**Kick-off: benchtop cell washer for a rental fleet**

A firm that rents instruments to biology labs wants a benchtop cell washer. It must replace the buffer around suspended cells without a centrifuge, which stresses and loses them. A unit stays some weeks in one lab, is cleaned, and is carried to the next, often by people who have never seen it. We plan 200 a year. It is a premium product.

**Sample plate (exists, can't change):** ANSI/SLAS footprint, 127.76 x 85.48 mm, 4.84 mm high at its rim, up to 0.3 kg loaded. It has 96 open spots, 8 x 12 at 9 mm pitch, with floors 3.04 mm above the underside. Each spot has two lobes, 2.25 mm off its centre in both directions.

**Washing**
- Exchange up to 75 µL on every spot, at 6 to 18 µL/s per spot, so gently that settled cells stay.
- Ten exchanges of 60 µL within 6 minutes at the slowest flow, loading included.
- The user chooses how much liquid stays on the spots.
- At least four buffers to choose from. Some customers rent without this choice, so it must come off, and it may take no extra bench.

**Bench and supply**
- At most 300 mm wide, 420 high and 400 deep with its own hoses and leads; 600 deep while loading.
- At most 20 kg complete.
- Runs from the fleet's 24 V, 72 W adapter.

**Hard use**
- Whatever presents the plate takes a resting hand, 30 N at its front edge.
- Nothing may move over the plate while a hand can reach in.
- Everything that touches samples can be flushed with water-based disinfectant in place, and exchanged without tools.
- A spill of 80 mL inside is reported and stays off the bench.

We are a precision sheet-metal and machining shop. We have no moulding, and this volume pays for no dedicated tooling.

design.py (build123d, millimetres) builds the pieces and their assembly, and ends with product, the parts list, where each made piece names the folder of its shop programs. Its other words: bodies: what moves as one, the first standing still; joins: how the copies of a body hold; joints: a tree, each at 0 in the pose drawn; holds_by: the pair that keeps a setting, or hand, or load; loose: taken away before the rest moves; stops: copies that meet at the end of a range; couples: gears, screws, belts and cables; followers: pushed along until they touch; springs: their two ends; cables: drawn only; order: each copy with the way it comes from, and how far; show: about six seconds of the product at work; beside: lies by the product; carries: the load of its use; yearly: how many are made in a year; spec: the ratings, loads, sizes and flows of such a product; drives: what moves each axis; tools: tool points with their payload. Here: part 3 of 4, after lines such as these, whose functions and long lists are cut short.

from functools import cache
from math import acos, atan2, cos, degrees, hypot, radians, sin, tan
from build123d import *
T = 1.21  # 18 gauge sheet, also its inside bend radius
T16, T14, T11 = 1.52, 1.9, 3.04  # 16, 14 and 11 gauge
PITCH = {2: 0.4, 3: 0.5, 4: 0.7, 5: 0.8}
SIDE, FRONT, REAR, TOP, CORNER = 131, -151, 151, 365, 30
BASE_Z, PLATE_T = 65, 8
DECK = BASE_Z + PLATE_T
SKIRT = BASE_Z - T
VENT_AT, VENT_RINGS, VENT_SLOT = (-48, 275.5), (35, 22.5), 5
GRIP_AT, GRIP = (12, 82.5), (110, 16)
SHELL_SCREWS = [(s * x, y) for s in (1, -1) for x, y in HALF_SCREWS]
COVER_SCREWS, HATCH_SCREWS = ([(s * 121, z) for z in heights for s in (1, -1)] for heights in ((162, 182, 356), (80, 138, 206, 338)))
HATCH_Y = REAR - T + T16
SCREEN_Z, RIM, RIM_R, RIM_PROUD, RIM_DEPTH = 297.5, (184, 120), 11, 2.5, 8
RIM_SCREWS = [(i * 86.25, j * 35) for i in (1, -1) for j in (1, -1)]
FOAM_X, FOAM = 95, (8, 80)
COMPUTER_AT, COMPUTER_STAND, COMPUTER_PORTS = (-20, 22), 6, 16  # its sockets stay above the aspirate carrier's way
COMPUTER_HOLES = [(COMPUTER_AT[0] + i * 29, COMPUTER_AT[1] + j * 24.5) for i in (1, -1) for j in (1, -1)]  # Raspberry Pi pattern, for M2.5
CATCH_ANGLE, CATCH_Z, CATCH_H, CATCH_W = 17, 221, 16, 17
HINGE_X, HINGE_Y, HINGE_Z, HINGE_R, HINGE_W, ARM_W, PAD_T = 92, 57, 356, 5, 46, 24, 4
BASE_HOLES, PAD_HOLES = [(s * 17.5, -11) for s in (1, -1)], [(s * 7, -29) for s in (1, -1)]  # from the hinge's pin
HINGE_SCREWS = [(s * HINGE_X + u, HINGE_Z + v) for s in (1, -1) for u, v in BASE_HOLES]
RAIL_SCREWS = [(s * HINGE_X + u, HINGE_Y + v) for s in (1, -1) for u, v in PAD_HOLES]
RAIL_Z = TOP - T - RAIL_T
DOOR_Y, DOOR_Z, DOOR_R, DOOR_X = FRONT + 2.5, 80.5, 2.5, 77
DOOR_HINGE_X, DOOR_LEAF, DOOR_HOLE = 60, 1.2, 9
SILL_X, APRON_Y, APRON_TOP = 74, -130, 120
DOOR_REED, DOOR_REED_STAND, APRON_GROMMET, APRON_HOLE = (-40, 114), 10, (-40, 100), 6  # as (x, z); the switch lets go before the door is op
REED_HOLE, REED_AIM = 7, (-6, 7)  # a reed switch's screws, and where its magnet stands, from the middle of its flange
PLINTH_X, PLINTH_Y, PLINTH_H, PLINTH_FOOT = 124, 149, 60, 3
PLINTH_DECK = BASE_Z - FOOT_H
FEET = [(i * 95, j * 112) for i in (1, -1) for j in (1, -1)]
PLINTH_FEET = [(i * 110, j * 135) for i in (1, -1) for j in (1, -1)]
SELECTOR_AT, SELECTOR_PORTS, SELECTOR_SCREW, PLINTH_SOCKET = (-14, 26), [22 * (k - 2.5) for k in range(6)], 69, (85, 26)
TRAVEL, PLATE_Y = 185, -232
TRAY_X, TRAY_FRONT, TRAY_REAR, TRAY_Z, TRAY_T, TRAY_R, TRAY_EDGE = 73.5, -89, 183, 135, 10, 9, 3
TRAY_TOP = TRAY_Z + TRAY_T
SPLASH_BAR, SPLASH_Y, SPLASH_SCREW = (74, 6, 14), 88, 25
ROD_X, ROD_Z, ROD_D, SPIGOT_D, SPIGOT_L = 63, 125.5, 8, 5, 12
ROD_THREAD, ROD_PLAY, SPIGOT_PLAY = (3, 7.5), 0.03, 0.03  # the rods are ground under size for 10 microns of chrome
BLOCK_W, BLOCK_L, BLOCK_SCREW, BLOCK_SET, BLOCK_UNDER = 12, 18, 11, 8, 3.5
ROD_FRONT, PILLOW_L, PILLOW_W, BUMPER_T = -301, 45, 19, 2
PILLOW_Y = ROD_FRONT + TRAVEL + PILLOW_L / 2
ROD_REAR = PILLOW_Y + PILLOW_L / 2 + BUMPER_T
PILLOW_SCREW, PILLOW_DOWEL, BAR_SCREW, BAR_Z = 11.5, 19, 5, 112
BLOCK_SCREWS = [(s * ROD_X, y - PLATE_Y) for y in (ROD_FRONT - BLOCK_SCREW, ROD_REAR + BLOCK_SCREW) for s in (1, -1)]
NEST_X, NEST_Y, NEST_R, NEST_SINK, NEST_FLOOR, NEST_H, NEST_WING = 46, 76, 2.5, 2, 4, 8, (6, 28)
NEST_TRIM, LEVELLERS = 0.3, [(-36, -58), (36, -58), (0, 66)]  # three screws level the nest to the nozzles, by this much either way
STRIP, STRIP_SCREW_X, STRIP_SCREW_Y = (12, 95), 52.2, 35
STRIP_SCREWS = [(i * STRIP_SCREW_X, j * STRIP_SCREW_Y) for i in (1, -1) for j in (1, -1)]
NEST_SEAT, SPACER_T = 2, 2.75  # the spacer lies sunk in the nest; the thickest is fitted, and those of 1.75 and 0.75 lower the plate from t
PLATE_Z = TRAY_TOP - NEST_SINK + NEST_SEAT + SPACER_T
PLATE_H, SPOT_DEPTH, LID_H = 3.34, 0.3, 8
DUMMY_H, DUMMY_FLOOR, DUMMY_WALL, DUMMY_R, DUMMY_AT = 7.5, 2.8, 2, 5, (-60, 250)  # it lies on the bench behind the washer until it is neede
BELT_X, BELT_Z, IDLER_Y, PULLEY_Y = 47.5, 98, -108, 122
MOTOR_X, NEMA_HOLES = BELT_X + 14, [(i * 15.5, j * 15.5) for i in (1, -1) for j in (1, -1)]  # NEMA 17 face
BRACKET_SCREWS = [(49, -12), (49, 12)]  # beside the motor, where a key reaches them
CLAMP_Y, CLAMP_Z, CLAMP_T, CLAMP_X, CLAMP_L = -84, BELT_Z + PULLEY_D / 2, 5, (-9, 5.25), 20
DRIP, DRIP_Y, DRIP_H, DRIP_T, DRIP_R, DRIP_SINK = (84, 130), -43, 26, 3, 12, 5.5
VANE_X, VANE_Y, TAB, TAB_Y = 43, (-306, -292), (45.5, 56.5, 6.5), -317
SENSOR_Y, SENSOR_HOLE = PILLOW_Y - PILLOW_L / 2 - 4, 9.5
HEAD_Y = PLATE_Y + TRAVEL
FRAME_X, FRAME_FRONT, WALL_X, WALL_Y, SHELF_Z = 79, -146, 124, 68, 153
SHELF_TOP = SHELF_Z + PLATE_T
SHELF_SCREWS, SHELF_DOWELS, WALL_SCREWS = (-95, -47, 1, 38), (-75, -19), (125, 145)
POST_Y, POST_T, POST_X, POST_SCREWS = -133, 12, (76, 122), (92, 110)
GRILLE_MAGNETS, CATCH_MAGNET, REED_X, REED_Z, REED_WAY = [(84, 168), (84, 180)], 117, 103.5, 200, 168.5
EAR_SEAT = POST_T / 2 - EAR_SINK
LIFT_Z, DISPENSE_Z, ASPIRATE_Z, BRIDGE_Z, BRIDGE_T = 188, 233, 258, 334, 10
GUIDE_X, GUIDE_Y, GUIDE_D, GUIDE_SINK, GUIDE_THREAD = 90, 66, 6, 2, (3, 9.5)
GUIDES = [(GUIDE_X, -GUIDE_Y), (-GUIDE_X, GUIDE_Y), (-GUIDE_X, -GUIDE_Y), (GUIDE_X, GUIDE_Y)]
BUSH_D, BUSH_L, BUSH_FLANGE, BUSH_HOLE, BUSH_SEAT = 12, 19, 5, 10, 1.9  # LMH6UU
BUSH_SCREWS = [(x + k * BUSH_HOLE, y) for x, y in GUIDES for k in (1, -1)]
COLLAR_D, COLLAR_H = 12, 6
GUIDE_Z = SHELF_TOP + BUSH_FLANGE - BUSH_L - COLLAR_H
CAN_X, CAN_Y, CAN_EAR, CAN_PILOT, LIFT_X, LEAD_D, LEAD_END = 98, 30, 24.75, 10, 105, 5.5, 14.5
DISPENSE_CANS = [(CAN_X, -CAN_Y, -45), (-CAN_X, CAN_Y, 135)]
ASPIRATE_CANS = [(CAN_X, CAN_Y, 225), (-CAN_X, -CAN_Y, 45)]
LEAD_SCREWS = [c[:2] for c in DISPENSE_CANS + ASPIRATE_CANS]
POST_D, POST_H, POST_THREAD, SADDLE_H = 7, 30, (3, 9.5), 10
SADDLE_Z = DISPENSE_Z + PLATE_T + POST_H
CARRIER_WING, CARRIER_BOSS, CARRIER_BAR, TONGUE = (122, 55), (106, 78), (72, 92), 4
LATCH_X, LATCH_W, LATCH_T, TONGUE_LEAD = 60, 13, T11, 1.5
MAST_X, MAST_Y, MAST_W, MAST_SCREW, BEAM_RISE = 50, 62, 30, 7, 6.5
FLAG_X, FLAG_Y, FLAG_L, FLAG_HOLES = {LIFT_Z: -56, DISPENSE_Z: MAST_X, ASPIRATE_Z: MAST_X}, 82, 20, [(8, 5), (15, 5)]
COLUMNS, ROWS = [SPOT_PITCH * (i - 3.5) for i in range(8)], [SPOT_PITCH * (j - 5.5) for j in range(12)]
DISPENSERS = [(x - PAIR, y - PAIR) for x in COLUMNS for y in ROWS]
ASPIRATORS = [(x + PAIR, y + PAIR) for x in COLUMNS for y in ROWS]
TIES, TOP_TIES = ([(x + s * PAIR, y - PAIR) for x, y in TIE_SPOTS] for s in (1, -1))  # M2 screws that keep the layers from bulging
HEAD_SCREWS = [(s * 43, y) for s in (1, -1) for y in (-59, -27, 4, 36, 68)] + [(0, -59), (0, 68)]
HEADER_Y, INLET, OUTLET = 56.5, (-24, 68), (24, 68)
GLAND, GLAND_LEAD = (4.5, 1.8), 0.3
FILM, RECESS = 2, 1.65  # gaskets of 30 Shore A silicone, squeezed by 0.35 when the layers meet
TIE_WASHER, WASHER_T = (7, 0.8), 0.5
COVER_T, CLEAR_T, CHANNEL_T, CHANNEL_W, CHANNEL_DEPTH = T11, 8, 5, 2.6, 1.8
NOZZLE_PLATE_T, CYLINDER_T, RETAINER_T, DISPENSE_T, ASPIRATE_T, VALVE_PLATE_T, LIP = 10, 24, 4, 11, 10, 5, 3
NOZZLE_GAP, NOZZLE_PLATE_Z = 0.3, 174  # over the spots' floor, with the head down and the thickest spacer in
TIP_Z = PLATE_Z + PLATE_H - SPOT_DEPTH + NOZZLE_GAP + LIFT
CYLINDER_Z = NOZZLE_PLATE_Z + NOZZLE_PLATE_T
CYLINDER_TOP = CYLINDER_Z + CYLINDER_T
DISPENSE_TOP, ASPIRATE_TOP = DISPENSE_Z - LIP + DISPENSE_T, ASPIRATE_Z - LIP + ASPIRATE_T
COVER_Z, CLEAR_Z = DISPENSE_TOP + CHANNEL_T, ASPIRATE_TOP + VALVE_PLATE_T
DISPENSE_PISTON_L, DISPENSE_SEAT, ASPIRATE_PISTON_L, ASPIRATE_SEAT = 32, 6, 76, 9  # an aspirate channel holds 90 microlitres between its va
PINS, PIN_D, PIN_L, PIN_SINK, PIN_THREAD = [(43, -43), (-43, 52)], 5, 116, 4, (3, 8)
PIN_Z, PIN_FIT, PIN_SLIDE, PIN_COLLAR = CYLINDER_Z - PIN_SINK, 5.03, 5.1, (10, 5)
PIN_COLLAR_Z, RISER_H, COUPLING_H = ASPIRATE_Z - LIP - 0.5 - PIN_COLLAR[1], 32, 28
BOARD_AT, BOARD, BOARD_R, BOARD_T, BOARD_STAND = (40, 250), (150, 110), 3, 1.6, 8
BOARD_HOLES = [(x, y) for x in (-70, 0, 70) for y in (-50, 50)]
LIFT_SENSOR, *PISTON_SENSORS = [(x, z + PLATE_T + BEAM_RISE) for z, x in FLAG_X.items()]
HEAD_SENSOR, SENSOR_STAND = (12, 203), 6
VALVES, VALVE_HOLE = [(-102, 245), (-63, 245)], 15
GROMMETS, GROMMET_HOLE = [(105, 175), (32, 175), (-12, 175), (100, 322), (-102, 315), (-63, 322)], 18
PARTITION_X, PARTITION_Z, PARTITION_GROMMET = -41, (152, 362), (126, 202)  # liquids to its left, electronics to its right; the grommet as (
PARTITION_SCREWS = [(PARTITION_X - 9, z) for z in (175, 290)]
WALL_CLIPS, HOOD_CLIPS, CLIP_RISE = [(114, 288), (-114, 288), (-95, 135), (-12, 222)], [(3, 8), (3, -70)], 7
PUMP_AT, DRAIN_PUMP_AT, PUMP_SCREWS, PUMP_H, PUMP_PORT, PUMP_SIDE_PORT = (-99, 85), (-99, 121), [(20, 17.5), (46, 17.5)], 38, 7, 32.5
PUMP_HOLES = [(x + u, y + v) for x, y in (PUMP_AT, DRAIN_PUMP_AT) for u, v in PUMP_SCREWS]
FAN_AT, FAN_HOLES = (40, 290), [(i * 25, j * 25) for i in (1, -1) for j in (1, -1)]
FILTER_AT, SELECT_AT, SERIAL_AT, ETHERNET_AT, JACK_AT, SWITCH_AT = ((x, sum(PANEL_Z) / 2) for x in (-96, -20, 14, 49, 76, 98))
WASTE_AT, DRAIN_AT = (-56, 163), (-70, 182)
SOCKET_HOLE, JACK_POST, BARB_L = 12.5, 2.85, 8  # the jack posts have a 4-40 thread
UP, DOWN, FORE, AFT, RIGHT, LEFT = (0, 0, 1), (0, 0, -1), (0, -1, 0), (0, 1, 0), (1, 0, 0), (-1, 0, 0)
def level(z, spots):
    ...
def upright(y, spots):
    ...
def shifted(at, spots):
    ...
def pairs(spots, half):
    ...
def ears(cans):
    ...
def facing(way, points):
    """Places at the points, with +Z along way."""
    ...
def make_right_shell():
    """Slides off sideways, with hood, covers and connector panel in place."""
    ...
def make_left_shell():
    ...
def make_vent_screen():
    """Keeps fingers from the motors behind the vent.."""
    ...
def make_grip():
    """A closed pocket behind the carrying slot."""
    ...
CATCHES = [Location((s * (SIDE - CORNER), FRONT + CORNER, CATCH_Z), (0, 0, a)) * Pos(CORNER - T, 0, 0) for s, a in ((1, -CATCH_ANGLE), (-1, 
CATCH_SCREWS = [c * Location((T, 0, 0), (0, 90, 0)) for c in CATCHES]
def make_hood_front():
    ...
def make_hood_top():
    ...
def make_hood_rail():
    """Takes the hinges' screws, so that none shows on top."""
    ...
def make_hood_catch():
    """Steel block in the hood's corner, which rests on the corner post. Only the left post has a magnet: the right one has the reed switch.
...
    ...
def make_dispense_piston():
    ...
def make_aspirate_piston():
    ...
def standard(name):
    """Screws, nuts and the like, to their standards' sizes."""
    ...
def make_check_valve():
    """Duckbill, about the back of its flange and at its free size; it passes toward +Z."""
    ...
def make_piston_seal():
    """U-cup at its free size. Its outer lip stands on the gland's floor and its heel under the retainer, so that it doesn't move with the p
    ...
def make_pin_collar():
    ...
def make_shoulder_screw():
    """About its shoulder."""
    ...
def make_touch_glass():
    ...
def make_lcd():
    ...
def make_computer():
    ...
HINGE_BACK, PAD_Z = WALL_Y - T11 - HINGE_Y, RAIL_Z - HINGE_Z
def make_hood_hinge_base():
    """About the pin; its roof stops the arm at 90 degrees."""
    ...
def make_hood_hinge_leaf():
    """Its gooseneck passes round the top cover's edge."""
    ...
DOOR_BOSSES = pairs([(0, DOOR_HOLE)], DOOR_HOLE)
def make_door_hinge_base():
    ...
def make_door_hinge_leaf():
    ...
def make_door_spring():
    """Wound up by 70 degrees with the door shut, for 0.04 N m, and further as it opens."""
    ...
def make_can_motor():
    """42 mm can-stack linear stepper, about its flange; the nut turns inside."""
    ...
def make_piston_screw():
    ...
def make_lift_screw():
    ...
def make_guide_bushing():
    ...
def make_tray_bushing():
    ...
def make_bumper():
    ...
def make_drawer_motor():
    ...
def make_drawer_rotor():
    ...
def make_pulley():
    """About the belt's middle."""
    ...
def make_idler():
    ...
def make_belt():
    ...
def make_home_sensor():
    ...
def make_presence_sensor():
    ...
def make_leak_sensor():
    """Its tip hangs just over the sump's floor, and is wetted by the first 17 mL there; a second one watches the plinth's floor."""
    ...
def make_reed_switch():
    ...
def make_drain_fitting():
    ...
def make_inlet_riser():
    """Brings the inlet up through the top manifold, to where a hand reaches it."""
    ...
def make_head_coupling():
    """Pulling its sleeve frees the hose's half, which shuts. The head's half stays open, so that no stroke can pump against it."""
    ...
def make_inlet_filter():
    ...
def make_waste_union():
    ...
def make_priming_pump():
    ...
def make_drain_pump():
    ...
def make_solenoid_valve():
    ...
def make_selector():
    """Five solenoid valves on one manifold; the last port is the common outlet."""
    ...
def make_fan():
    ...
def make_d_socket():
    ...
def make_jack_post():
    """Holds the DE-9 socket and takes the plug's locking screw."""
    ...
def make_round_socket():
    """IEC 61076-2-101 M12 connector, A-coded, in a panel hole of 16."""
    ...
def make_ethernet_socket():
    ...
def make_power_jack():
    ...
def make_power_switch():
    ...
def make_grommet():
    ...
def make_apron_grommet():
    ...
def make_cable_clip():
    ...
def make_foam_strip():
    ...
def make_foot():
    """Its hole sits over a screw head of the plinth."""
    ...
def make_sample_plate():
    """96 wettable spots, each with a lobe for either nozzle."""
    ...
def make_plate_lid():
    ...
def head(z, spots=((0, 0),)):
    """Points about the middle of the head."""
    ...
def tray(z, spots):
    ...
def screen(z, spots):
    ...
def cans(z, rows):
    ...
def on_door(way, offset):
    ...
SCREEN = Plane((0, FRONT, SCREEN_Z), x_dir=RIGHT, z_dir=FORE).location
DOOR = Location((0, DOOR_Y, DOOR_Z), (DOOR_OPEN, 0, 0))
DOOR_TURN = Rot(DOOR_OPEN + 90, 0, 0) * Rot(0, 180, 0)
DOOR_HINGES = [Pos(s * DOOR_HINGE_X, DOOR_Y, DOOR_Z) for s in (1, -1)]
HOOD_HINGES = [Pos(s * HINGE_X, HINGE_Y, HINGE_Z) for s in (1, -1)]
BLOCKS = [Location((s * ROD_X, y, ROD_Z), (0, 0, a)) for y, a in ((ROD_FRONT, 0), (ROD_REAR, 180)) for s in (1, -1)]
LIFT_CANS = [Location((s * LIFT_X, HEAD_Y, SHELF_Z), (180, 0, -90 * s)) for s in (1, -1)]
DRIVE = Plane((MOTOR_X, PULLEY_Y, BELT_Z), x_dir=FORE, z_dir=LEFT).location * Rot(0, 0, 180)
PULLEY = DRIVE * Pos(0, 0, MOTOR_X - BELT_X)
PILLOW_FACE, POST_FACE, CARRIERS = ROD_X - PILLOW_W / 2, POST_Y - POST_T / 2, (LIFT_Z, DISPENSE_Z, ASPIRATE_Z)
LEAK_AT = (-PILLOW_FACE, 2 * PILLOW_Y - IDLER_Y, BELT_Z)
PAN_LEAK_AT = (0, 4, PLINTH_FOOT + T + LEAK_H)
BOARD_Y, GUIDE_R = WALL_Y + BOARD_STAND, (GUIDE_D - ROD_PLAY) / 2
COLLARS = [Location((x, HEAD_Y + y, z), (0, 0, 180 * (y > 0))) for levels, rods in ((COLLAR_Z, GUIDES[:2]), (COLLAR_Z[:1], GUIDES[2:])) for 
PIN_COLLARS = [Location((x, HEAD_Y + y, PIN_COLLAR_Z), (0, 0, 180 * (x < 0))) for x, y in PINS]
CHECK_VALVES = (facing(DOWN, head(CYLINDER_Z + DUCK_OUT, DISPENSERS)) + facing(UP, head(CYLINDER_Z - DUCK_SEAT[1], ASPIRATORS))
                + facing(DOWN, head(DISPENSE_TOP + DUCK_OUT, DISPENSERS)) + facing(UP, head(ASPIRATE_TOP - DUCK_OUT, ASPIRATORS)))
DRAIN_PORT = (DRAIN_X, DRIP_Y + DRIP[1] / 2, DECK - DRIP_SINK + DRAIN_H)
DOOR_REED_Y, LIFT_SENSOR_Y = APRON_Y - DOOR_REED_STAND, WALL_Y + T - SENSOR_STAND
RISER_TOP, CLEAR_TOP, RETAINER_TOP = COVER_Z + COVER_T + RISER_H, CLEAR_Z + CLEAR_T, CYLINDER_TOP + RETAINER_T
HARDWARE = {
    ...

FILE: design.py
    "Grille magnet": ("MAGNET 6x3", facing(FORE, [(s * x, POST_Y - EAR_SEAT + 3, z) for s in (1, -1) for x, z in GRILLE_MAGNETS])),
    "Catch magnet": ("MAGNET 6x3", facing(UP, [(-CATCH_MAGNET, POST_Y, CATCH_Z - CATCH_H / 2 - 3)])),
    "Reed screw": ("ISO7380 M3x10", facing(FORE, upright(POST_FACE - 3, pairs([(REED_X, REED_Z)], REED_HOLE)))),
    "Shelf bushing screw": ("ISO4762 M3x8", facing(UP, head(SHELF_TOP + BUSH_SEAT, BUSH_SCREWS))),
    "Lift motor screw": ("ISO4762 M3x8", facing(DOWN, head(SHELF_Z - 1, ears([(s * LIFT_X, 0, 90) for s in (1, -1)])))),
    "Drawer motor screw": ("ISO7380 M3x6", [DRIVE * Pos(u, v, T14) for u, v in NEMA_HOLES]),
    "Pulley set screw": ("ISO4026 M3x6", [PULLEY * p for p in facing(FORE, [(0, -8, -7.5)])]),
    "Bracket screw": ("ISO4762 M4x8", facing(UP, level(DECK + T14, shifted((MOTOR_X, PULLEY_Y), BRACKET_SCREWS)))),
    "Idler washer": ("ISO7089 M3", facing(LEFT, [(PILLOW_FACE - SLEEVE_L, IDLER_Y, BELT_Z)])),
    "Idler screw": ("ISO4762 M3x20", facing(LEFT, [(PILLOW_FACE - SLEEVE_L - 0.5, IDLER_Y, BELT_Z)])),
    "Leak sensor screw": ("ISO4762 M3x12", facing(RIGHT, [(LEAK_AT[0] + 4, *LEAK_AT[1:])])),
    "Plinth sensor screw": ("ISO7380 M3x8", facing(FORE, [(PAN_LEAK_AT[0], PAN_LEAK_AT[1] - 4, PAN_LEAK_AT[2])])),
    "Bar screw": ("ISO4762 M3x16", facing(FORE, upright(SENSOR_Y - 4, pairs([(ROD_X, BAR_Z)], BAR_SCREW)))),
    "Bar sensor screw": ("ISO7380 M3x10", facing(UP, level(BAR_Z + 7, pairs([(0, SENSOR_Y), (VANE_X, SENSOR_Y)], SENSOR_HOLE)))),

    "Rod end screw": ("ISO7380 M3x12", [b * facing(FORE, [(0, -BLOCK_L, 0)])[0] for b in BLOCKS]),
    "Block set screw": ("ISO4026 M3x3", [b * facing(RIGHT, [((SPIGOT_D - SPIGOT_PLAY) / 2 + 3, -BLOCK_SET, 0)])[0] for b in BLOCKS]),
    "Levelling screw": ("ISO4026 M4x8", facing(DOWN, tray(TRAY_TOP - NEST_SINK - 8, LEVELLERS))),
    "Splash bar screw": ("ISO7380 M3x16", facing(DOWN, tray(TRAY_Z, SPLASH_SCREWS))),
    "Clamp screw": ("ISO4762 M3x40", facing(UP, tray(TRAY_TOP - CLAMP_SINK, CLAMP_SCREWS))),
    "Strip screw": ("ISO7380 M3x10", facing(UP, tray(TRAY_TOP + T16, STRIP_SCREWS))),
    "Tray flag screw": ("ISO7380 M3x8", facing(DOWN, tray(TRAY_Z - T, DRAWER_FLAG_SCREWS))),
    "Guide set screw": ("ISO4026 M4x8", [facing(AFT if y > 0 else FORE, head(LIFT_Z + PLATE_T / 2, [(x, y * (1 + (GUIDE_R + 8) / GUIDE_Y))]))[0] for x, y in GUIDES]),
    "Collar screw": ("ISO4026 M3x3", [c * facing(FORE, [(0, -GUIDE_R - 3, COLLAR_H / 2)])[0] for c in COLLARS]),
    "Dispense bushing screw": ("ISO4762 M3x8", facing(UP, head(DISPENSE_Z + PLATE_T + BUSH_SEAT, BUSH_SCREWS))),
    "Aspirate bushing screw": ("ISO4762 M3x8", facing(UP, head(ASPIRATE_Z + PLATE_T + BUSH_SEAT, BUSH_SCREWS))),
    "Motor post screw": ("ISO4762 M3x16", facing(DOWN, head(DISPENSE_Z, ears(DISPENSE_CANS)))),
    "Dispense motor screw": ("ISO4762 M3x16", facing(UP, head(SADDLE_Z + SADDLE_H + 1, ears(DISPENSE_CANS)))),
    "Aspirate motor screw": ("ISO4762 M3x8", facing(UP, head(ASPIRATE_Z + PLATE_T + 1, ears(ASPIRATE_CANS)))),
    "Piston screw nut": ("ISO10511 M4", facing(DOWN, head(LIFT_Z, LEAD_SCREWS))),
    "Lift screw nut": ("ISO10511 M4", facing(UP, head(LIFT_Z + PLATE_T, both(LIFT_X, [0])))),
    "Bridge screw": ("ISO4762 M3x16", facing(UP, head(BRIDGE_Z + BRIDGE_T, GUIDES))),
    "Flag screw": ("ISO7380 M3x6", facing(UP, [p for z in CARRIERS for p in head(z + PLATE_T + T, shifted((FLAG_X[z], FLAG_Y), FLAG_HOLES))])),
    "Mast screw": ("ISO7380 M3x8", facing(UP, head(LIFT_Z + PLATE_T + T16, MAST_SCREWS))),
    "Mast nut": ("CLINCH M3", facing(AFT, upright(MAST_Y + T16, MAST_NUTS))),
    "Mast sensor screw": ("ISO7380 M3x6", facing(FORE, upright(MAST_Y - 3, MAST_NUTS))),
    "Thumb screw": ("DIN653 M3x8", facing(UP, [p for z in CARRIERS for p in head(z + TONGUE + LATCH_T, pairs([(0, LATCH_Y)], LATCH_X))])),
    "Nozzle plate screw": ("ISO7380 M3x20", facing(DOWN, head(NOZZLE_PLATE_Z, HEAD_SCREWS))),
    "Nozzle plate tie": ("ISO4762 M2x16", facing(DOWN, head(NOZZLE_PLATE_Z, TIES))),
    "Pin screw": ("ISO7380 M3x12", facing(DOWN, head(NOZZLE_PLATE_Z, PINS))),
    "Pin collar screw": ("ISO4026 M3x3", [c * facing(RIGHT, [(PIN_D / 2 + 3, 0, PIN_COLLAR[1] / 2)])[0] for c in PIN_COLLARS]),
    "Pin washer": ("ISO7089 M3", facing(UP, head(PIN_Z + PIN_L, PINS))),
    "Pin stop screw": ("ISO7380 M3x6", facing(UP, head(PIN_Z + PIN_L + 0.5, PINS))),
    "Retainer screw": ("ISO7380 M3x8", facing(UP, head(RETAINER_TOP - HEAD_SINK[1], HEAD_SCREWS))),
    "Retainer tie": ("ISO4762 M2x8", facing(UP, head(RETAINER_TOP - TIE_SINK[1], TIES))),
    "Dispense cover screw": ("ISO7380 M3x16", facing(UP, head(COVER_Z + COVER_T, HEAD_SCREWS))),
    "Dispense cover tie": ("ISO4762 M2x16", facing(UP, head(COVER_Z + COVER_T, TIES))),
    "Clear cover washer": ("ISO7089 M3", facing(UP, head(CLEAR_TOP - COVER_SINK[1], HEAD_SCREWS))),
    "Clear cover screw": ("ISO7380 M3x20", facing(UP, head(CLEAR_TOP - COVER_SINK[1] + WASHER_T, HEAD_SCREWS))),
    "Tie washer": ("WASHER M2", facing(UP, head(CLEAR_TOP, TOP_TIES))),
    "Clear cover tie": ("ISO4762 M2x20", facing(UP, head(CLEAR_TOP + TIE_WASHER[1], TOP_TIES))),
    "Wall screw": ("ISO4762 M4x10", facing(AFT, upright(WALL_Y + T, both(FRAME_X, WALL_SCREWS)))),
    "Sensor nut": ("CLINCH M3", facing(AFT, upright(WALL_Y + T, WALL_NUTS))),
    "Sensor standoff": (f"STANDOFF M3x{SENSOR_STAND}", facing(FORE, upright(WALL_Y + T, LIFT_SENSOR_SCREWS))),
    "Valve nut": ("CLINCH M3", facing(FORE, upright(WALL_Y, pairs(VALVES, VALVE_HOLE)))),
    "Partition nut": ("CLINCH M3", facing(FORE, upright(WALL_Y, PARTITION_SCREWS))),
    "Partition screw": ("ISO7380 M3x6", facing(AFT, upright(WALL_Y + 2 * T, PARTITION_SCREWS))),
    "Board standoff": (f"STANDOFF M3x{BOARD_STAND}", facing(AFT, upright(WALL_Y, shifted(BOARD_AT, BOARD_HOLES)))),
    "Board screw": ("ISO7380 M3x6", facing(AFT, upright(BOARD_Y + BOARD_T, shifted(BOARD_AT, BOARD_HOLES)))),
    "Wall sensor screw": ("ISO7380 M3x6", facing(FORE, upright(WALL_Y - 3, WALL_NUTS))),
    "Lift sensor screw": ("ISO7380 M3x8", facing(FORE, upright(LIFT_SENSOR_Y - 3, LIFT_SENSOR_SCREWS))),
    "Valve screw": ("ISO7380 M3x6", facing(AFT, upright(WALL_Y + T + 2, pairs(VALVES, VALVE_HOLE)))),
    "Pump screw": ("ISO4762 M3x8", facing(UP, level(DECK + 2, PUMP_HOLES))),
    "Shell nut": ("CLINCH M3", facing(FORE, upright(REAR - 2 * T, sorted(COVER_SCREWS + HATCH_SCREWS, reverse=True)))),
    "Shell screw": ("ISO7380 M4x8", facing(DOWN, level(SKIRT, SHELL_SCREWS))),
    "Cover screw": ("ISO7380 M3x6", facing(AFT, upright(REAR, COVER_SCREWS))),
    "Hatch screw": ("ISO7380 M3x6", facing(AFT, upright(HATCH_Y, HATCH_SCREWS))),
    "Fan screw": ("ISO7380 M3x20", facing(AFT, upright(HATCH_Y, shifted(FAN_AT, FAN_HOLES)))),
    "Fan nut": ("ISO4032 M3", facing(FORE, upright(REAR - T - 15, shifted(FAN_AT, FAN_HOLES)))),
    "Socket screw": ("ISO7380 M3x6", facing(AFT, upright(REAR, pairs([ETHERNET_AT], SOCKET_HOLE)))),
    "Panel nut": ("ISO4035 M8x1", facing(FORE, upright(REAR - T, [JACK_AT, WASTE_AT, DRAIN_AT]))),
    "Filter nut": ("ISO4035 M16x1.5", facing(FORE, upright(REAR - T, [FILTER_AT]))),
    "Socket nut": ("ISO4035 M16x1.5", facing(FORE, upright(REAR - T, [SELECT_AT]) + upright(PLINTH_Y - T, [PLINTH_SOCKET]))),
    "Door screw": ("ISO7380 M3x5", on_door(FORE, -DOOR_R - T16)),
    "Door nut": ("DIN1587 M3", on_door(AFT, DOOR_LEAF - DOOR_R)),
    "Door magnet": ("MAGNET 6x3", [DOOR * p for p in facing(AFT, upright(-DOOR_R, shifted((DOOR_REED[0], DOOR_REED[1] - DOOR_Z), [REED_AIM])))]),
    "Door switch standoff": (f"STANDOFF M3x{DOOR_REED_STAND}", facing(FORE, upright(APRON_Y, DOOR_REED_SCREWS))),
    "Door switch screw": ("ISO7380 M3x8", facing(FORE, upright(DOOR_REED_Y - 3, DOOR_REED_SCREWS))),
    "Sill screw": ("ISO7380 M3x16", facing(DOWN, level(BASE_Z, DOOR_SCREWS))),
    "Apron screw": ("ISO7380 M3x12", facing(UP, level(DOOR_Z - DOOR_R, APRON_SCREWS))),
    "Rail screw": ("ISO7380 M3x8", facing(DOWN, level(RAIL_Z - PAD_T, RAIL_SCREWS))),
    "Hinge screw": ("ISO7380 M4x10", facing(AFT, upright(WALL_Y + T, HINGE_SCREWS))),
    "Catch screw": ("ISO7380 M3x8", CATCH_SCREWS),
    "Hood magnet": ("MAGNET 6x3", facing(AFT, upright(FRONT + T, shifted((REED_X, REED_Z), [REED_AIM])))),
    "Rim screw": ("ISO7380 M3x6", facing(AFT, screen(-RIM_DEPTH - T, RIM_SCREWS))),
    "Computer standoff": (f"STANDOFF M2.5x{COMPUTER_STAND}", facing(AFT, screen(-RIM_DEPTH, COMPUTER_HOLES))),
    "Computer screw": ("ISO4762 M2.5x6", facing(AFT, screen(-RIM_DEPTH - COMPUTER_STAND - BOARD_T, COMPUTER_HOLES))),
    "Deck screw": ("ISO7380 M4x10", facing(UP, level(PLINTH_DECK, FEET))),
    "Floor screw": ("ISO7380 M4x10", facing(DOWN, level(PLINTH_FOOT, FEET))),
    "Plinth foot": (f"FOOT 12x{PLINTH_FOOT}", facing(UP, level(PLINTH_FOOT, PLINTH_FEET))),
    "Selector screw": ("ISO7380 M4x8", facing(AFT, upright(PLINTH_Y, pairs([SELECTOR_AT], SELECTOR_SCREW)))),
}


def hardware(name):
    size, places = HARDWARE[name]
    return [place * standard(size) for place in places]


def at_head(z):
    return Pos(0, HEAD_Y, z)


def at_rear(y, spot):
    return facing(AFT, upright(y, [spot]))[0]


if __name__ == "__main__":
    assembly = Compound(children=[
        Pos(0, 0, BASE_Z) * make_base_plate(),  # Base plate-1
        *[Pos(s * FRAME_X, 0, DECK) * make_side_frame() for s in (1, -1)],  # Side frame
        Pos(0, 0, SHELF_Z) * make_shelf(),  # Shelf-1
        Location((0, 0, SHELF_TOP), (0, 180, 0)) * make_shelf(),  # Shelf-2
        Pos(0, 0, SHELF_TOP) * make_shelf_lip(),  # Shelf lip-1
        Location((0, 0, SHELF_TOP + T11), (0, 180, 0)) * make_shelf_lip(),  # Shelf lip-2
        *[Location((0, POST_Y, SHELF_TOP), (0, 0, a)) * make_corner_post() for a in (0, 180)],  # Corner post
        Pos(0, 0, DECK) * make_apron(),  # Apron-1
        Pos(0, 0, DECK + T) * make_hinge_bar(),  # Hinge bar-1
        Pos(0, DRIP_Y, DECK - DRIP_SINK) * make_drip_tray(),  # Drip tray-1
        facing(AFT, [DRAIN_PORT])[0] * make_drain_fitting(),  # Drain fitting-1
        *[Location((0, GRIP_AT[0], DECK), (0, 0, a)) * make_grip() for a in (0, 180)],  # Grip
        Location() * make_splash_wall(),  # Splash wall-1
        Location() * make_partition(),  # Partition-1
        Location() * make_right_shell(),  # Right shell-1
        Location() * make_left_shell(),  # Left shell-1
        *[facing(way, [(way[0] * (T - SIDE), *VENT_AT)])[0] * make_vent_screen() for way in (LEFT, RIGHT)],  # Vent screen
        Location() * make_top_cover(),  # Top cover-1
        Location() * make_top_rail(),  # Top rail-1
        Location() * make_board_hatch(),  # Board hatch-1
        Location() * make_connector_panel(),  # Connector panel-1
        Location() * make_pump_hatch(),  # Pump hatch-1
        Location() * make_grille(),  # Grille-1
        *[Pos(x, y, PLINTH_DECK) * make_foot() for x, y in FEET],  # Foot
        Location() * make_plinth_pan(),  # Plinth pan-1
        Pos(PAN_LEAK_AT[0], PAN_LEAK_AT[1], PLINTH_FOOT + T) * make_leak_bracket(),  # Leak bracket-1
        Pos(0, 0, PLINTH_DECK - T) * make_plinth_deck(),  # Plinth deck-1
        *[Pos(x, y, PLINTH_FOOT + T) * make_plinth_pillar() for x, y in FEET],  # Plinth pillar
        at_rear(PLINTH_Y - T, SELECTOR_AT) * make_selector(),  # Buffer selector-1
        at_rear(PLINTH_Y, PLINTH_SOCKET) * make_round_socket(),  # Plinth socket-1

        Location() * make_hood_front(),  # Hood front-1
        Pos(0, 0, TOP - T) * make_hood_top(),  # Hood top-1
        Pos(0, 0, RAIL_Z) * make_hood_rail(),  # Hood rail-1
        *[place * make_hood_catch() for place in CATCHES],  # Hood catch
        *[place * make_hood_hinge_base() for place in HOOD_HINGES],  # Hood hinge base
        *[place * make_hood_hinge_leaf() for place in HOOD_HINGES],  # Hood hinge leaf
        SCREEN * make_screen_rim(),  # Screen rim-1
        SCREEN * make_touch_glass(),  # Touch glass-1
        SCREEN * make_lcd(),  # LCD-1
        SCREEN * Pos(0, 0, -RIM_DEPTH - T) * make_display_bracket(),  # Display bracket-1
        *[SCREEN * Pos(s * FOAM_X, 0, -RIM_DEPTH) * make_foam_strip() for s in (1, -1)],  # Foam strip
        SCREEN * Pos(*COMPUTER_AT, -RIM_DEPTH - COMPUTER_STAND) * make_computer(),  # Display computer-1
        DOOR * make_door(),  # Door-1
        *[DOOR * Pos(s * ROD_X, 0, 0) * make_door_glide() for s in (1, -1)],  # Door glide
        *[place * make_door_hinge_base() for place in DOOR_HINGES],  # Door hinge base
        *[place * DOOR_TURN * make_door_hinge_leaf() for place in DOOR_HINGES],  # Door hinge leaf
        *[place * make_door_spring() for place in DOOR_HINGES],  # Door spring

        Pos(0, PLATE_Y, TRAY_Z) * make_tray(),  # Tray-1
        Pos(0, PLATE_Y, TRAY_TOP - NEST_SINK) * make_nest(),  # Nest-1
        Pos(0, PLATE_Y + SPLASH_Y, TRAY_TOP) * make_splash_bar(),  # Splash bar-1
        *[Pos(p) * make_shoulder_screw() for p in tray(TRAY_Z, BLOCK_SCREWS)],  # Tray screw
        *[Pos(s * STRIP_SCREW_X, PLATE_Y, TRAY_TOP) * make_guide_strip() for s in (1, -1)],  # Guide strip
        Pos(0, PLATE_Y, PLATE_Z - SPACER_T) * make_plate_spacer(),  # Plate spacer-1
        Pos(0, PLATE_Y, PLATE_Z) * make_sample_plate(),  # Sample plate-1
        Pos(0, PLATE_Y, PLATE_Z + PLATE_H) * make_plate_lid(),  # Plate lid-1
        Location((*DUMMY_AT, 0), (0, 0, 90)) * make_dummy_plate(),  # Dummy plate-1
        *[place * make_rod_block() for place in BLOCKS],  # Rod block
        *[place * make_tray_rod() for place in facing(AFT, level(ROD_Z, both(ROD_X, [ROD_FRONT])))],  # Tray rod
        *[place * make_bumper() for place in facing(FORE, level(ROD_Z, both(ROD_X, [ROD_REAR])))],  # Bumper
        *[Location((s * ROD_X, PILLOW_Y, DECK), (0, 0, a)) * make_pillow_block() for s, a in ((1, 0), (-1, 180))],  # Pillow block
        *[place * make_tray_bushing() for place in facing(AFT, level(ROD_Z, both(ROD_X, [PILLOW_Y - PILLOW_L / 2])))],  # Tray bushing
        Pos(MOTOR_X, PULLEY_Y, DECK) * make_motor_bracket(),  # Motor bracket-1
        DRIVE * make_drawer_motor(),  # Drawer motor-1
        DRIVE * make_drawer_rotor(),  # Drawer rotor-1
        PULLEY * make_pulley(),  # Drive pulley-1
        facing(LEFT, [(PILLOW_FACE, IDLER_Y, BELT_Z)])[0] * make_idler_sleeve(),  # Idler sleeve-1
        facing(LEFT, [(BELT_X, IDLER_Y, BELT_Z)])[0] * make_idler(),  # Idler pulley-1
        Pos(BELT_X, (IDLER_Y + PULLEY_Y) / 2, BELT_Z) * make_belt(),  # Belt-1
        Pos(BELT_X, CLAMP_Y, CLAMP_Z) * make_belt_clamp(),  # Belt clamp-1
        Pos(BELT_X, CLAMP_Y, CLAMP_Z) * make_clamp_plate(),  # Clamp plate-1
        Pos(0, SENSOR_Y, BAR_Z) * make_sensor_bar(),  # Sensor bar-1

        at_head(LIFT_Z) * make_lift_carrier(),  # Lift carrier-1
        at_head(DISPENSE_Z) * make_dispense_carrier(),  # Dispense carrier-1
        at_head(ASPIRATE_Z) * make_aspirate_carrier(),  # Aspirate carrier-1
        at_head(BRIDGE_Z) * make_bridge(),  # Bridge-1
        Location() * make_sensor_mast(),  # Sensor mast-1
        *[Pos(p) * make_guide_rod() for p in head(GUIDE_Z, GUIDES)],  # Guide rod
        *[place * make_stop_collar() for place in COLLARS],  # Stop collar
        *[Pos(p) * make_guide_bushing() for z in (SHELF_Z, DISPENSE_Z, ASPIRATE_Z) for p in head(z + PLATE_T, GUIDES)],  # Guide bushing
        *[Pos(0, HEAD_Y + LATCH_Y, z + TONGUE) * make_latch_bar() for z in CARRIERS],  # Latch bar
        *[Pos(FLAG_X[z], HEAD_Y + FLAG_Y, z + PLATE_T) * make_flag() for z in CARRIERS],  # Flag
        Pos(0, 0, TRAY_Z) * make_drawer_flag(),  # Drawer flag-1
        *[place * make_can_motor() for place in LIFT_CANS],  # Lift motor
        *[place * make_lift_screw() for place in facing(DOWN, head(LIFT_Z, both(LIFT_X, [0])))],  # Lift screw
        *[Pos(p) * make_motor_post() for p in head(DISPENSE_Z + PLATE_T, ears(DISPENSE_CANS))],  # Motor post
        *[place * make_motor_saddle() for place in cans(SADDLE_Z, DISPENSE_CANS)],  # Motor saddle
        *[place * make_can_motor() for place in cans(SADDLE_Z + SADDLE_H, DISPENSE_CANS) + cans(ASPIRATE_Z + PLATE_T, ASPIRATE_CANS)],  # Piston motor
        *[Pos(p) * make_piston_screw() for p in head(LIFT_Z + PLATE_T, LEAD_SCREWS)],  # Piston screw

        *[Pos(p) * make_nozzle() for p in head(TIP_Z, DISPENSERS + ASPIRATORS)],  # Nozzle
        at_head(NOZZLE_PLATE_Z) * make_nozzle_plate(),  # Nozzle plate-1
        *[place * make_check_valve() for place in CHECK_VALVES],  # Check valve
        at_head(CYLINDER_Z) * make_cylinder_block(),  # Cylinder block-1
        *[Pos(p) * make_piston_seal() for p in head(CYLINDER_TOP - GLAND[1], DISPENSERS + ASPIRATORS)],  # Piston seal
        at_head(CYLINDER_TOP) * make_seal_retainer(),  # Seal retainer-1
        *[Pos(p) * make_head_pin() for p in head(PIN_Z, PINS)],  # Head pin
        *[place * make_pin_collar() for place in PIN_COLLARS],  # Pin collar
        *[Pos(p) * make_dispense_piston() for p in head(DISPENSE_Z - LIP + DISPENSE_SEAT - DISPENSE_PISTON_L, DISPENSERS)],  # Dispense piston
        at_head(DISPENSE_Z - LIP) * make_dispense_plate(),  # Dispense plate-1
        at_head(DISPENSE_TOP) * make_channel_plate(),  # Channel plate-1
        at_head(COVER_Z - RECESS) * make_dispense_gasket(),  # Dispense gasket-1
        at_head(COVER_Z) * make_dispense_cover(),  # Dispense cover-1
        Pos(head(COVER_Z + COVER_T, [INLET])[0]) * make_inlet_riser(),  # Inlet riser-1
        *[Pos(p) * make_aspirate_piston() for p in head(ASPIRATE_Z - LIP + ASPIRATE_SEAT - ASPIRATE_PISTON_L, ASPIRATORS)],  # Aspirate piston
        at_head(ASPIRATE_Z - LIP) * make_aspirate_plate(),  # Aspirate plate-1
        at_head(ASPIRATE_TOP) * make_valve_plate(),  # Valve plate-1
        at_head(CLEAR_Z - RECESS) * make_aspirate_gasket(),  # Aspirate gasket-1
        at_head(CLEAR_Z) * make_clear_cover(),  # Clear cover-1
        *[Pos(p) * make_head_coupling() for p in head(RISER_TOP, [INLET]) + head(CLEAR_TOP, [OUTLET])],  # Head coupling

        at_rear(BOARD_Y, BOARD_AT) * Rot(0, 0, 180) * make_main_board(),  # Main board-1
        *[place * make_home_sensor() for place in facing(FORE, upright(LIFT_SENSOR_Y, [LIFT_SENSOR]) + upright(MAST_Y, PISTON_SENSORS))],  # Home sensor
        Pos(VANE_X, SENSOR_Y, BAR_Z + 4) * make_home_sensor(),  # Home sensor-4
        facing(FORE, upright(WALL_Y, [HEAD_SENSOR]))[0] * make_presence_sensor(),  # Presence sensor-1

        Pos(0, SENSOR_Y, BAR_Z + 4) * make_presence_sensor(),  # Presence sensor-2
        facing(RIGHT, [LEAK_AT])[0] * make_leak_sensor(),  # Leak sensor-1
        facing(FORE, [PAN_LEAK_AT])[0] * make_leak_sensor(),  # Leak sensor-2
        facing(FORE, [(REED_X, POST_FACE, REED_Z)])[0] * make_reed_switch(),  # Hood switch-1
        facing(FORE, upright(DOOR_REED_Y, [DOOR_REED]))[0] * make_reed_switch(),  # Door switch-1
        facing(FORE, upright(APRON_Y, [APRON_GROMMET]))[0] * make_apron_grommet(),  # Apron grommet-1
        *[at_rear(WALL_Y, spot) * make_grommet() for spot in GROMMETS],  # Grommet
        facing(RIGHT, [(PARTITION_X - T, *PARTITION_GROMMET)])[0] * make_grommet(),  # Grommet-7
        *[place * make_cable_clip() for place in facing(FORE, upright(WALL_Y, WALL_CLIPS)) + facing(DOWN, level(TOP - T, HOOD_CLIPS))],  # Cable clip
        *[at_rear(WALL_Y + T, spot) * make_solenoid_valve() for spot in VALVES],  # Solenoid valve
        Pos(*PUMP_AT, DECK) * make_priming_pump(),  # Priming pump-1
        Pos(*DRAIN_PUMP_AT, DECK) * make_drain_pump(),  # Drain pump-1
        at_rear(REAR - T, FAN_AT) * make_fan(),  # Fan-1
        at_rear(REAR - T, SERIAL_AT) * make_d_socket(),  # D socket-1
        *[at_rear(REAR, spot) * make_jack_post() for spot in pairs([SERIAL_AT], SOCKET_HOLE)],  # Jack post
        at_rear(REAR, SELECT_AT) * make_round_socket(),  # Selector socket-1
        at_rear(REAR - T, ETHERNET_AT) * make_ethernet_socket(),  # Ethernet socket-1
        at_rear(REAR, JACK_AT) * make_power_jack(),  # Power jack-1
        at_rear(REAR, SWITCH_AT) * make_power_switch(),  # Power switch-1
        at_rear(REAR, FILTER_AT) * make_inlet_filter(),  # Inlet filter-1
        *[at_rear(REAR, spot) * make_waste_union() for spot in (WASTE_AT, DRAIN_AT)],  # Waste union

        *hardware("Pillow screw"),  # Pillow screw
        *hardware("Pillow dowel"),  # Pillow dowel
        *hardware("Grip screw"),  # Grip screw
        *hardware("Tray rest"),  # Tray rest
        *hardware("Frame screw"),  # Frame screw
        *hardware("Frame dowel"),  # Frame dowel
        *hardware("Shelf dowel"),  # Shelf dowel
        *hardware("Shelf screw"),  # Shelf screw
        *hardware("Post screw"),  # Post screw
        *hardware("Grille magnet"),  # Grille magnet
        *hardware("Catch magnet"),  # Catch magnet
        *hardware("Reed screw"),  # Reed screw
        *hardware("Shelf bushing screw"),  # Shelf bushing screw
        *hardware("Lift motor screw"),  # Lift motor screw
        *hardware("Drawer motor screw"),  # Drawer motor screw
        *hardware("Pulley set screw"),  # Pulley set screw
        *hardware("Bracket screw"),  # Bracket screw
        *hardware("Idler washer"),  # Idler washer
        *hardware("Idler screw"),  # Idler screw
        *hardware("Leak sensor screw"),  # Leak sensor screw
        *hardware("Plinth sensor screw"),  # Plinth sensor screw
        *hardware("Bar screw"),  # Bar screw
        *hardware("Bar sensor screw"),  # Bar sensor screw
        *hardware("Rod end screw"),  # Rod end screw
        *hardware("Block set screw"),  # Block set screw
        *hardware("Levelling screw"),  # Levelling screw
        *hardware("Splash bar screw"),  # Splash bar screw
        *hardware("Clamp screw"),  # Clamp screw
        *hardware("Strip screw"),  # Strip screw
        *hardware("Tray flag screw"),  # Tray flag screw
        *hardware("Guide set screw"),  # Guide set screw
        *hardware("Collar screw"),  # Collar screw
        *hardware("Dispense bushing screw"),  # Dispense bushing screw
        *hardware("Aspirate bushing screw"),  # Aspirate bushing screw
        *hardware("Motor post screw"),  # Motor post screw
        *hardware("Dispense motor screw"),  # Dispense motor screw
        *hardware("Aspirate motor screw"),  # Aspirate motor screw
        *hardware("Piston screw nut"),  # Piston screw nut
        *hardware("Lift screw nut"),  # Lift screw nut
        *hardware("Bridge screw"),  # Bridge screw
        *hardware("Flag screw"),  # Flag screw
        *hardware("Mast screw"),  # Mast screw
        *hardware("Mast nut"),  # Mast nut
        *hardware("Mast sensor screw"),  # Mast sensor screw
        *hardware("Thumb screw"),  # Thumb screw
        *hardware("Nozzle plate screw"),  # Nozzle plate screw
        *hardware("Nozzle plate tie"),  # Nozzle plate tie
        *hardware("Pin screw"),  # Pin screw
        *hardware("Pin collar screw"),  # Pin collar screw
        *hardware("Pin washer"),  # Pin washer
        *hardware("Pin stop screw"),  # Pin stop screw
        *hardware("Retainer screw"),  # Retainer screw
        *hardware("Retainer tie"),  # Retainer tie
        *hardware("Dispense cover screw"),  # Dispense cover screw
        *hardware("Dispense cover tie"),  # Dispense cover tie
        *hardware("Clear cover washer"),  # Clear cover washer
        *hardware("Clear cover screw"),  # Clear cover screw
        *hardware("Tie washer"),  # Tie washer
        *hardware("Clear cover tie"),  # Clear cover tie
        *hardware("Wall screw"),  # Wall screw
        *hardware("Sensor nut"),  # Sensor nut
        *hardware("Sensor standoff"),  # Sensor standoff
        *hardware("Valve nut"),  # Valve nut
        *hardware("Partition nut"),  # Partition nut
        *hardware("Partition screw"),  # Partition screw
        *hardware("Board standoff"),  # Board standoff
        *hardware("Board screw"),  # Board screw
        *hardware("Wall sensor screw"),  # Wall sensor screw
        *hardware("Lift sensor screw"),  # Lift sensor screw
        *hardware("Valve screw"),  # Valve screw
        *hardware("Pump screw"),  # Pump screw
        *hardware("Shell nut"),  # Shell nut
        *hardware("Shell screw"),  # Shell screw
        *hardware("Cover screw"),  # Cover screw
        *hardware("Hatch screw"),  # Hatch screw
        *hardware("Fan screw"),  # Fan screw
        *hardware("Fan nut"),  # Fan nut
        *hardware("Socket screw"),  # Socket screw
        *hardware("Panel nut"),  # Panel nut
        *hardware("Filter nut"),  # Filter nut
        *hardware("Socket nut"),  # Socket nut
        *hardware("Door screw"),  # Door screw
        *hardware("Door nut"),  # Door nut
        *hardware("Door magnet"),  # Door magnet
        *hardware("Door switch standoff"),  # Door switch standoff
        *hardware("Door switch screw"),  # Door switch screw
        *hardware("Sill screw"),  # Sill screw
        *hardware("Apron screw"),  # Apron screw
        *hardware("Rail screw"),  # Rail screw
        *hardware("Hinge screw"),  # Hinge screw
        *hardware("Catch screw"),  # Catch screw
        *hardware("Hood magnet"),  # Hood magnet
        *hardware("Rim screw"),  # Rim screw
        *hardware("Computer standoff"),  # Computer standoff
        *hardware("Computer screw"),  # Computer screw
        *hardware("Deck screw"),  # Deck screw
        *hardware("Floor screw"),  # Floor screw
        *hardware("Plinth foot"),  # Plinth foot
        *hardware("Selector screw"),  # Selector screw
    ])


# ---------------------------------------------------------------- product
def copies(name, last=None, first=1):
    return [f"{name}-{k}" for k in range(first, (last or len(HARDWARE[name][1])) + 1)]


def one(*names):
    return [f"{name}-1" for name in names]


def every(*names):
    return [c for name in names for c in copies(name)]


def put(names, way=UP, travel=100):
    return {"put": [names] if isinstance(names, str) else names, "from": way, "travel": travel}


def fit(name, last=None, first=1):
    """Steps for a set of fasteners, each along its own axis."""
    ways = {}
    for copy, place in zip(copies(name, last, first), HARDWARE[name][1][first - 1:]):
        ways.setdefault(tuple(round(v, 4) + 0.0 for v in Plane(place).z_dir), []).append(copy)
    length = max(map(float, HARDWARE[name][0].split()[1].lstrip("M").split("x")))
    return [put(names, way, length + 2) for way, names in ways.items()]


def group(name, way, *steps_):
    return [{"group": name, "steps": list(steps_)}, put("@" + name, way, 330)]


def joined(names, others, how):
    return [[name, others if isinstance(others, str) else others[k * len(others) // len(names)], how] for k, name in enumerate(names)]


def made(material, finish, *names):
    return {name: {"folder": name.lower().replace(" ", "_"), "material": material, "finish": finish} for name in names}


def bought(name, finish, grams, *threads, **more):
    return {"bought": name, "finish": finish, "grams": grams, **({"threads": list(threads)} if threads else {}), **more}


def thread(male, d, start, end, pitch=None):
    return {"male": male, "d": d, "pitch": pitch or PITCH[d], "from": start, "to": end}


def tapped(d, spots, depth):
    return [thread(False, d, (u, v, 0), (u, v, -depth)) for u, v in spots]


AL, WHITE = "aluminium 6061-T6", "#e9ebea paint"
CAN = "linear stepper actuator Portescap 42DBL10C2B-L, 12 V 10 W, 0.0254 mm a step, with lead screw"
STEPPER, DISPLAY = "stepper motor NEMA 17 x 40, 1.8 degrees, 0.4 N m, 1.2 A", "7 inch capacitive touch display, 5 V 2.5 W"
TORQUE_HINGE, SPRING_HINGE = "concealed one-way torque hinge, 46 wide, 1.7 N m against closing, stop at 90 degrees", "spring hinge 28 x 27, self-closing"
NIPPLE, SOCKET_BODY = thread(True, 5, (0, 0, 0), (0, 0, -3)), thread(True, 16, (0, 0, 0), (0, 0, -10), 1.5)
SCREW_END = thread(True, 4, (0, 0, 0), (0, 0, -LEAD_END))

pieces = {
    **made("steel DC01", WHITE, "Right shell", "Left shell", "Hood front", "Hood top", "Hood rail", "Top cover", "Top rail", "Connector panel", "Grille"),
    **made("aluminium 5052-H32", WHITE, "Board hatch", "Pump hatch"),
    **made("aluminium 5052-H32", "aluminium", "Splash wall", "Partition", "Display bracket", "Latch bar", "Sensor mast", "Shelf lip"),
    **made("aluminium 5052-H32", "#141416 anodised", "Vent screen"),
    **made("steel DC01", "#0c0c0e gloss paint", "Plinth pan", "Plinth deck", "Apron", "Leak bracket"),
    **made("aluminium 5052-H32", "#dcdce8 paint", "Door"),
    **made(AL, "#8c8d90 paint", "Screen rim"),
    **made(AL, "#141416 anodised", "Base plate", "Side frame", "Shelf", "Corner post", "Hinge bar", "Pillow block", "Sensor bar", "Belt clamp", "Clamp plate", "Motor saddle", "Grip"),
    **made(AL, "aluminium", "Lift carrier", "Dispense carrier", "Aspirate carrier", "Bridge", "Plinth pillar"),
    **made("mild steel S235", "zinc steel", "Hood catch"),
    **made("stainless steel 304", "stainless steel", "Motor bracket", "Flag", "Drawer flag", "Guide strip", "Plate spacer"),
    **made("stainless steel 303", "stainless steel", "Rod block", "Idler sleeve", "Motor post", "Stop collar"),
    **made("bearing steel 100Cr6", "chrome", "Tray rod", "Guide rod"),
    **made("stainless steel 316", "stainless steel", "Head pin", "Dispense cover", "Nozzle", "Dispense piston", "Aspirate piston"),
    **made("acetal (POM)", "#fafafa plastic", "Tray"),
    **made("PPSU", "#f4f2ea plastic", "Nozzle plate", "Cylinder block", "Seal retainer", "Dispense plate", "Channel plate", "Aspirate plate", "Valve plate"),
    **made("acetal (POM)", "#c9c4b0 plastic", "Nest", "Splash bar"),
    **made("PC", "clear", "Clear cover", "Dummy plate"),
    **made("PP", "black plastic", "Drip tray"),
    **made("silicone", "#d8d8d0 rubber", "Dispense gasket", "Aspirate gasket"),
    **made("FR4", "green", "Main board"),
    **{name: {"bought": size, **({"finish": "stainless steel"} if size.startswith("ISO") else {})} for name, (size, _) in HARDWARE.items()},
    "Thumb screw": bought("knurled thumb screw DIN 653 M3x8", "stainless steel", 2.5, thread(True, 3, (0, 0, 0), (0, 0, -8))),
    "Tray screw": bought("low-head shoulder screw 4 x 8, M3", "stainless steel", 1.4, thread(True, 3, (0, 0, 0), (0, 0, -4))),
    "Tie washer": bought("large washer 2.2 x 7 x 0.8", "stainless steel", 0.2, material="stainless steel 316"),
    "Piston seal": bought("U-cup lip seal 2.5 x 4.5 x 1.8, 60 Shore A, PTFE coated", "black rubber", 0.015, material="rubber EPDM"),
    "Door glide": bought("self-adhesive nylon wear tape 16 x 0.3", "#f0f0f4 plastic", 0.5, material="PA6"),
    "Check valve": bought("silicone duckbill valve 3.6 x 3.5, normally closed, opens at 0.02 bar", "#d8d8d0 rubber", 0.015, material="silicone"),
    "Pin collar": bought("stainless shaft collar 5 x 10 x 5", "stainless steel", 2.2, thread(False, 3, (PIN_COLLAR[0] / 2, 0, PIN_COLLAR[1] / 2), (PIN_D / 2, 0, PIN_COLLAR[1] / 2))),
    "Lift motor": bought(CAN, "zinc steel", 140),
    "Lift screw": bought(CAN, "stainless steel", 17, SCREW_END),
    "Piston motor": bought(CAN + " 144 long", "zinc steel", 140),
    "Piston screw": bought(CAN + " 144 long", "stainless steel", 27, SCREW_END),
    "Drawer motor": bought(STEPPER, "black paint", 272, *tapped(3, NEMA_HOLES, 5.5)),
    "Drawer rotor": bought(STEPPER, "steel", 8),
    "Drive pulley": bought("timing pulley GT2, 20 teeth, bore 5", "aluminium", 6, thread(False, 3, (0, -8, -7.5), (0, -2.5, -7.5))),
    "Idler pulley": bought("idler pulley GT2, 20 teeth, bore 5", "aluminium", 5),
    "Belt": bought("timing belt GT2 500 x 6", "black rubber", 5, material="rubber"),
    "Tray bushing": bought("stainless linear ball bushing LM8LUU", "stainless steel", 31),
    "Guide bushing": bought("stainless flanged linear ball bushing LMH6UU", "stainless steel", 21),
    "Bumper": bought("rubber washer 8 x 12 x 2", "black rubber", 0.3, material="rubber"),
    "Foot": bought("self-adhesive rubber ring foot 20 x 10", "black rubber", 3, material="rubber"),
    "Grommet": bought("rubber grommet 18 x 14", "black rubber", 1, material="rubber"),
    "Apron grommet": bought("rubber grommet 6 x 3", "black rubber", 0.2, material="rubber"),
    "Cable clip": bought("self-adhesive cable clip 16 x 14", "white plastic", 1, material="PA6"),
    "Foam strip": bought("self-adhesive foam strip 8 x 10 x 80", "black rubber", 1.5, material="foam"),
    "Hood hinge base": bought(TORQUE_HINGE, "zinc steel", 55, *[thread(False, 4, (x, HINGE_BACK, z), (x, HINGE_BACK - 8, z)) for x, z in BASE_HOLES]),
    "Hood hinge leaf": bought(TORQUE_HINGE, "zinc steel", 48),
    "Door hinge base": bought(SPRING_HINGE, "stainless steel", 6, *[thread(False, 3, (x, y, -DOOR_R), (x, y, 1)) for x, y in DOOR_BOSSES]),
    "Door hinge leaf": bought(SPRING_HINGE, "stainless steel", 4),
    "Door spring": bought(SPRING_HINGE, "stainless steel", 0.5, material="stainless spring steel 301", flexible=True),
    "Touch glass": bought(DISPLAY, "#050505 gloss paint", 70, material="glass"),
    "LCD": bought(DISPLAY, "#fbfbf2 plastic", 150),
    "Display computer": bought("single-board computer 85 x 56, 5 V 5 W", "green plastic", 45),
    "Home sensor": bought("slotted photo sensor, 5 mm gap, 5 V", "black plastic", 3),
    "Presence sensor": bought("reflective photo sensor, 5 V, narrow beam, range 40 mm", "black plastic", 3),
    "Leak sensor": bought("optical leak sensor, 5 V", "black plastic", 4),
    "Hood switch": bought("reed switch 23 x 14, 24 V 0.5 A", "black plastic", 4),
    "Door switch": bought("reed switch 23 x 14, 24 V 0.5 A, lets go 7 mm from its magnet", "black plastic", 4),
    "Priming pump": bought("diaphragm liquid pump 300 mL/min with 0.5 bar relief valve, 24 V 6 W", "#d8d8d8 plastic", 130),
    "Drain pump": bought("self-priming diaphragm liquid pump 400 mL/min, 24 V 6 W", "#d8d8d8 plastic", 130),
    "Solenoid valve": bought("2-way diaphragm isolation solenoid valve 24 V 2.5 W, lifts at 1 bar", "#303030 plastic", 70),
    "Buffer selector": bought("5-way solenoid valve manifold 24 V 2.5 W", "#e8e8e8 plastic", 420, *tapped(4, pairs([(0, 0)], SELECTOR_SCREW), 10)),
    "Drain fitting": bought("fitting M5 with O-ring and union nut, for 3 mm tube", "white plastic", 0.5, NIPPLE, material="PP"),
    "Inlet riser": bought("extension nipple M5 x 32 with O-ring", "stainless steel", 12, NIPPLE, thread(False, 5, (0, 0, RISER_H), (0, 0, RISER_H - 4)), material="stainless steel 316"),
    "Head coupling": bought("quick coupling M5 with O-ring and union nut, for 3 mm tube, valved on the hose's side", "white plastic", 3, NIPPLE, material="PP"),
    "Inlet filter": bought("bulkhead strainer M16 for 3 mm tube, washable mesh", "white plastic", 6, thread(True, 16, (0, 0, 0), (0, 0, -24), 1.5), material="PP"),
    "Waste union": bought("bulkhead union M8 for 3 mm tube", "white plastic", 1.5, thread(True, 8, (0, 0, 0), (0, 0, -12), 1), material="PP"),
    "Fan": bought("fan 60 x 15, 24 V 1.5 W", "black plastic", 35),
    "D socket": bought("D-sub socket DE-9 with 4-40 nuts", "zinc steel", 8, *[thread(False, JACK_POST, (x, 0, 0), (x, 0, -3), 0.635) for x in (SOCKET_HOLE, -SOCKET_HOLE)]),
    "Jack post": bought("D-sub jack post 4-40", "zinc steel", 0.7, thread(True, JACK_POST, (0, 0, 0), (0, 0, -5), 0.635)),
    "Selector socket": bought("M12 panel socket, 12 poles, A-coded, 1.5 A", "zinc steel", 18, SOCKET_BODY),
    "Plinth socket": bought("M12 panel plug, 12 poles, A-coded, 1.5 A", "zinc steel", 18, SOCKET_BODY),
    "Ethernet socket": bought("RJ45 panel coupler", "black plastic", 12, *tapped(3, pairs([(0, 0)], SOCKET_HOLE), 3)),
    "Power jack": {"bought": "JACK 5.5x2.1"},
    "Power switch": bought("snap-in rocker switch 21 x 15, 10 A", "black plastic", 5),
    "Sample plate": bought("96-spot wash plate, ANSI/SLAS footprint", "#d3ccc0 plastic", 28, material="PS", prop=True),
    "Plate lid": bought("microplate lid", "clear", 14, material="PS", prop=True),
}

SPOTS = len(COLUMNS) * len(ROWS)
NOZZLES, DISPENSE_PISTONS, ASPIRATE_PISTONS = copies("Nozzle", 2 * SPOTS), copies("Dispense piston", SPOTS), copies("Aspirate piston", SPOTS)
NOZZLE_VALVES, DISPENSE_VALVES, ASPIRATE_VALVES = (copies("Check valve", last * SPOTS, first * SPOTS + 1) for first, last in ((0, 2), (2, 3), (3, 4)))
SEALS, WALL_HOLDERS, HOOD_HOLDERS = copies("Piston seal", 2 * SPOTS), copies("Cable clip", len(WALL_CLIPS)), copies("Cable clip", len(WALL_CLIPS + HOOD_CLIPS), len(WALL_CLIPS) + 1)
HALVES, HALF_NUTS = one("Right shell", "Left shell"), len(COVER_SCREWS + HATCH_SCREWS) // 2

bodies = {
    "frame": ["Base plate-1"],
    "drawer": one("Tray", "Nest", "Splash bar", "Plate spacer", "Sample plate", "Belt clamp", "Clamp plate", "Drawer flag") + copies("Guide strip", 2) + copies("Rod block", 4)
    + copies("Tray rod", 2) + copies("Bumper", 2) + copies("Tray screw", 4)
    + every("Rod end screw", "Block set screw", "Levelling screw", "Splash bar screw", "Clamp screw", "Strip screw", "Tray flag screw"),
    "lid": ["Plate lid-1"],
    "drive pulley": one("Drawer rotor", "Drive pulley", "Pulley set screw"),
    "idler": ["Idler pulley-1"],
    "lift": one("Lift carrier", "Bridge", "Sensor mast", "Latch bar", "Flag", "Nozzle plate", "Cylinder block", "Seal retainer") + NOZZLES + NOZZLE_VALVES + SEALS
    + copies("Head pin", 2) + copies("Pin collar", 2) + copies("Home sensor", 3, 2)
    + copies("Guide rod", 4) + copies("Stop collar", len(COLLARS)) + copies("Lift screw", 2) + copies("Piston screw", 4) + copies("Flag screw", 2) + copies("Thumb screw", 2)
    + every("Guide set screw", "Collar screw", "Piston screw nut", "Lift screw nut", "Bridge screw", "Nozzle plate screw", "Nozzle plate tie", "Retainer screw", "Retainer tie",
            "Mast screw", "Mast nut", "Mast sensor screw", "Pin screw", "Pin collar screw", "Pin washer", "Pin stop screw"),
    "dispense": one("Dispense carrier", "Dispense plate", "Channel plate", "Dispense gasket", "Dispense cover", "Inlet riser", "Head coupling") + DISPENSE_PISTONS + DISPENSE_VALVES
    + ["Latch bar-2", "Flag-2"] + copies("Guide bushing", 8, 5) + copies("Motor post", 4) + copies("Motor saddle", 2) + copies("Piston motor", 2) + copies("Flag screw", 4, 3)
    + copies("Thumb screw", 4, 3) + every("Dispense bushing screw", "Motor post screw", "Dispense motor screw", "Dispense cover screw", "Dispense cover tie"),
    "aspirate": one("Aspirate carrier", "Aspirate plate", "Valve plate", "Aspirate gasket", "Clear cover") + ASPIRATE_PISTONS + ASPIRATE_VALVES + ["Latch bar-3", "Flag-3", "Head coupling-2"]
    + copies("Guide bushing", 12, 9) + copies("Piston motor", 4, 3) + copies("Flag screw", 6, 5) + copies("Thumb screw", 6, 5)
    + every("Aspirate bushing screw", "Aspirate motor screw", "Clear cover washer", "Clear cover screw", "Tie washer", "Clear cover tie"),
    "door": ["Door-1"] + copies("Door glide", 2) + copies("Door hinge leaf", 2) + every("Door screw", "Door nut", "Door magnet"),
    "hood": one("Hood front", "Hood top", "Hood rail", "Screen rim", "Touch glass", "LCD", "Display bracket", "Display computer") + copies("Hood catch", 2) + copies("Hood hinge leaf", 2)
    + copies("Foam strip", 2) + HOOD_HOLDERS + every("Rail screw", "Catch screw", "Hood magnet", "Rim screw", "Computer standoff", "Computer screw"),
}
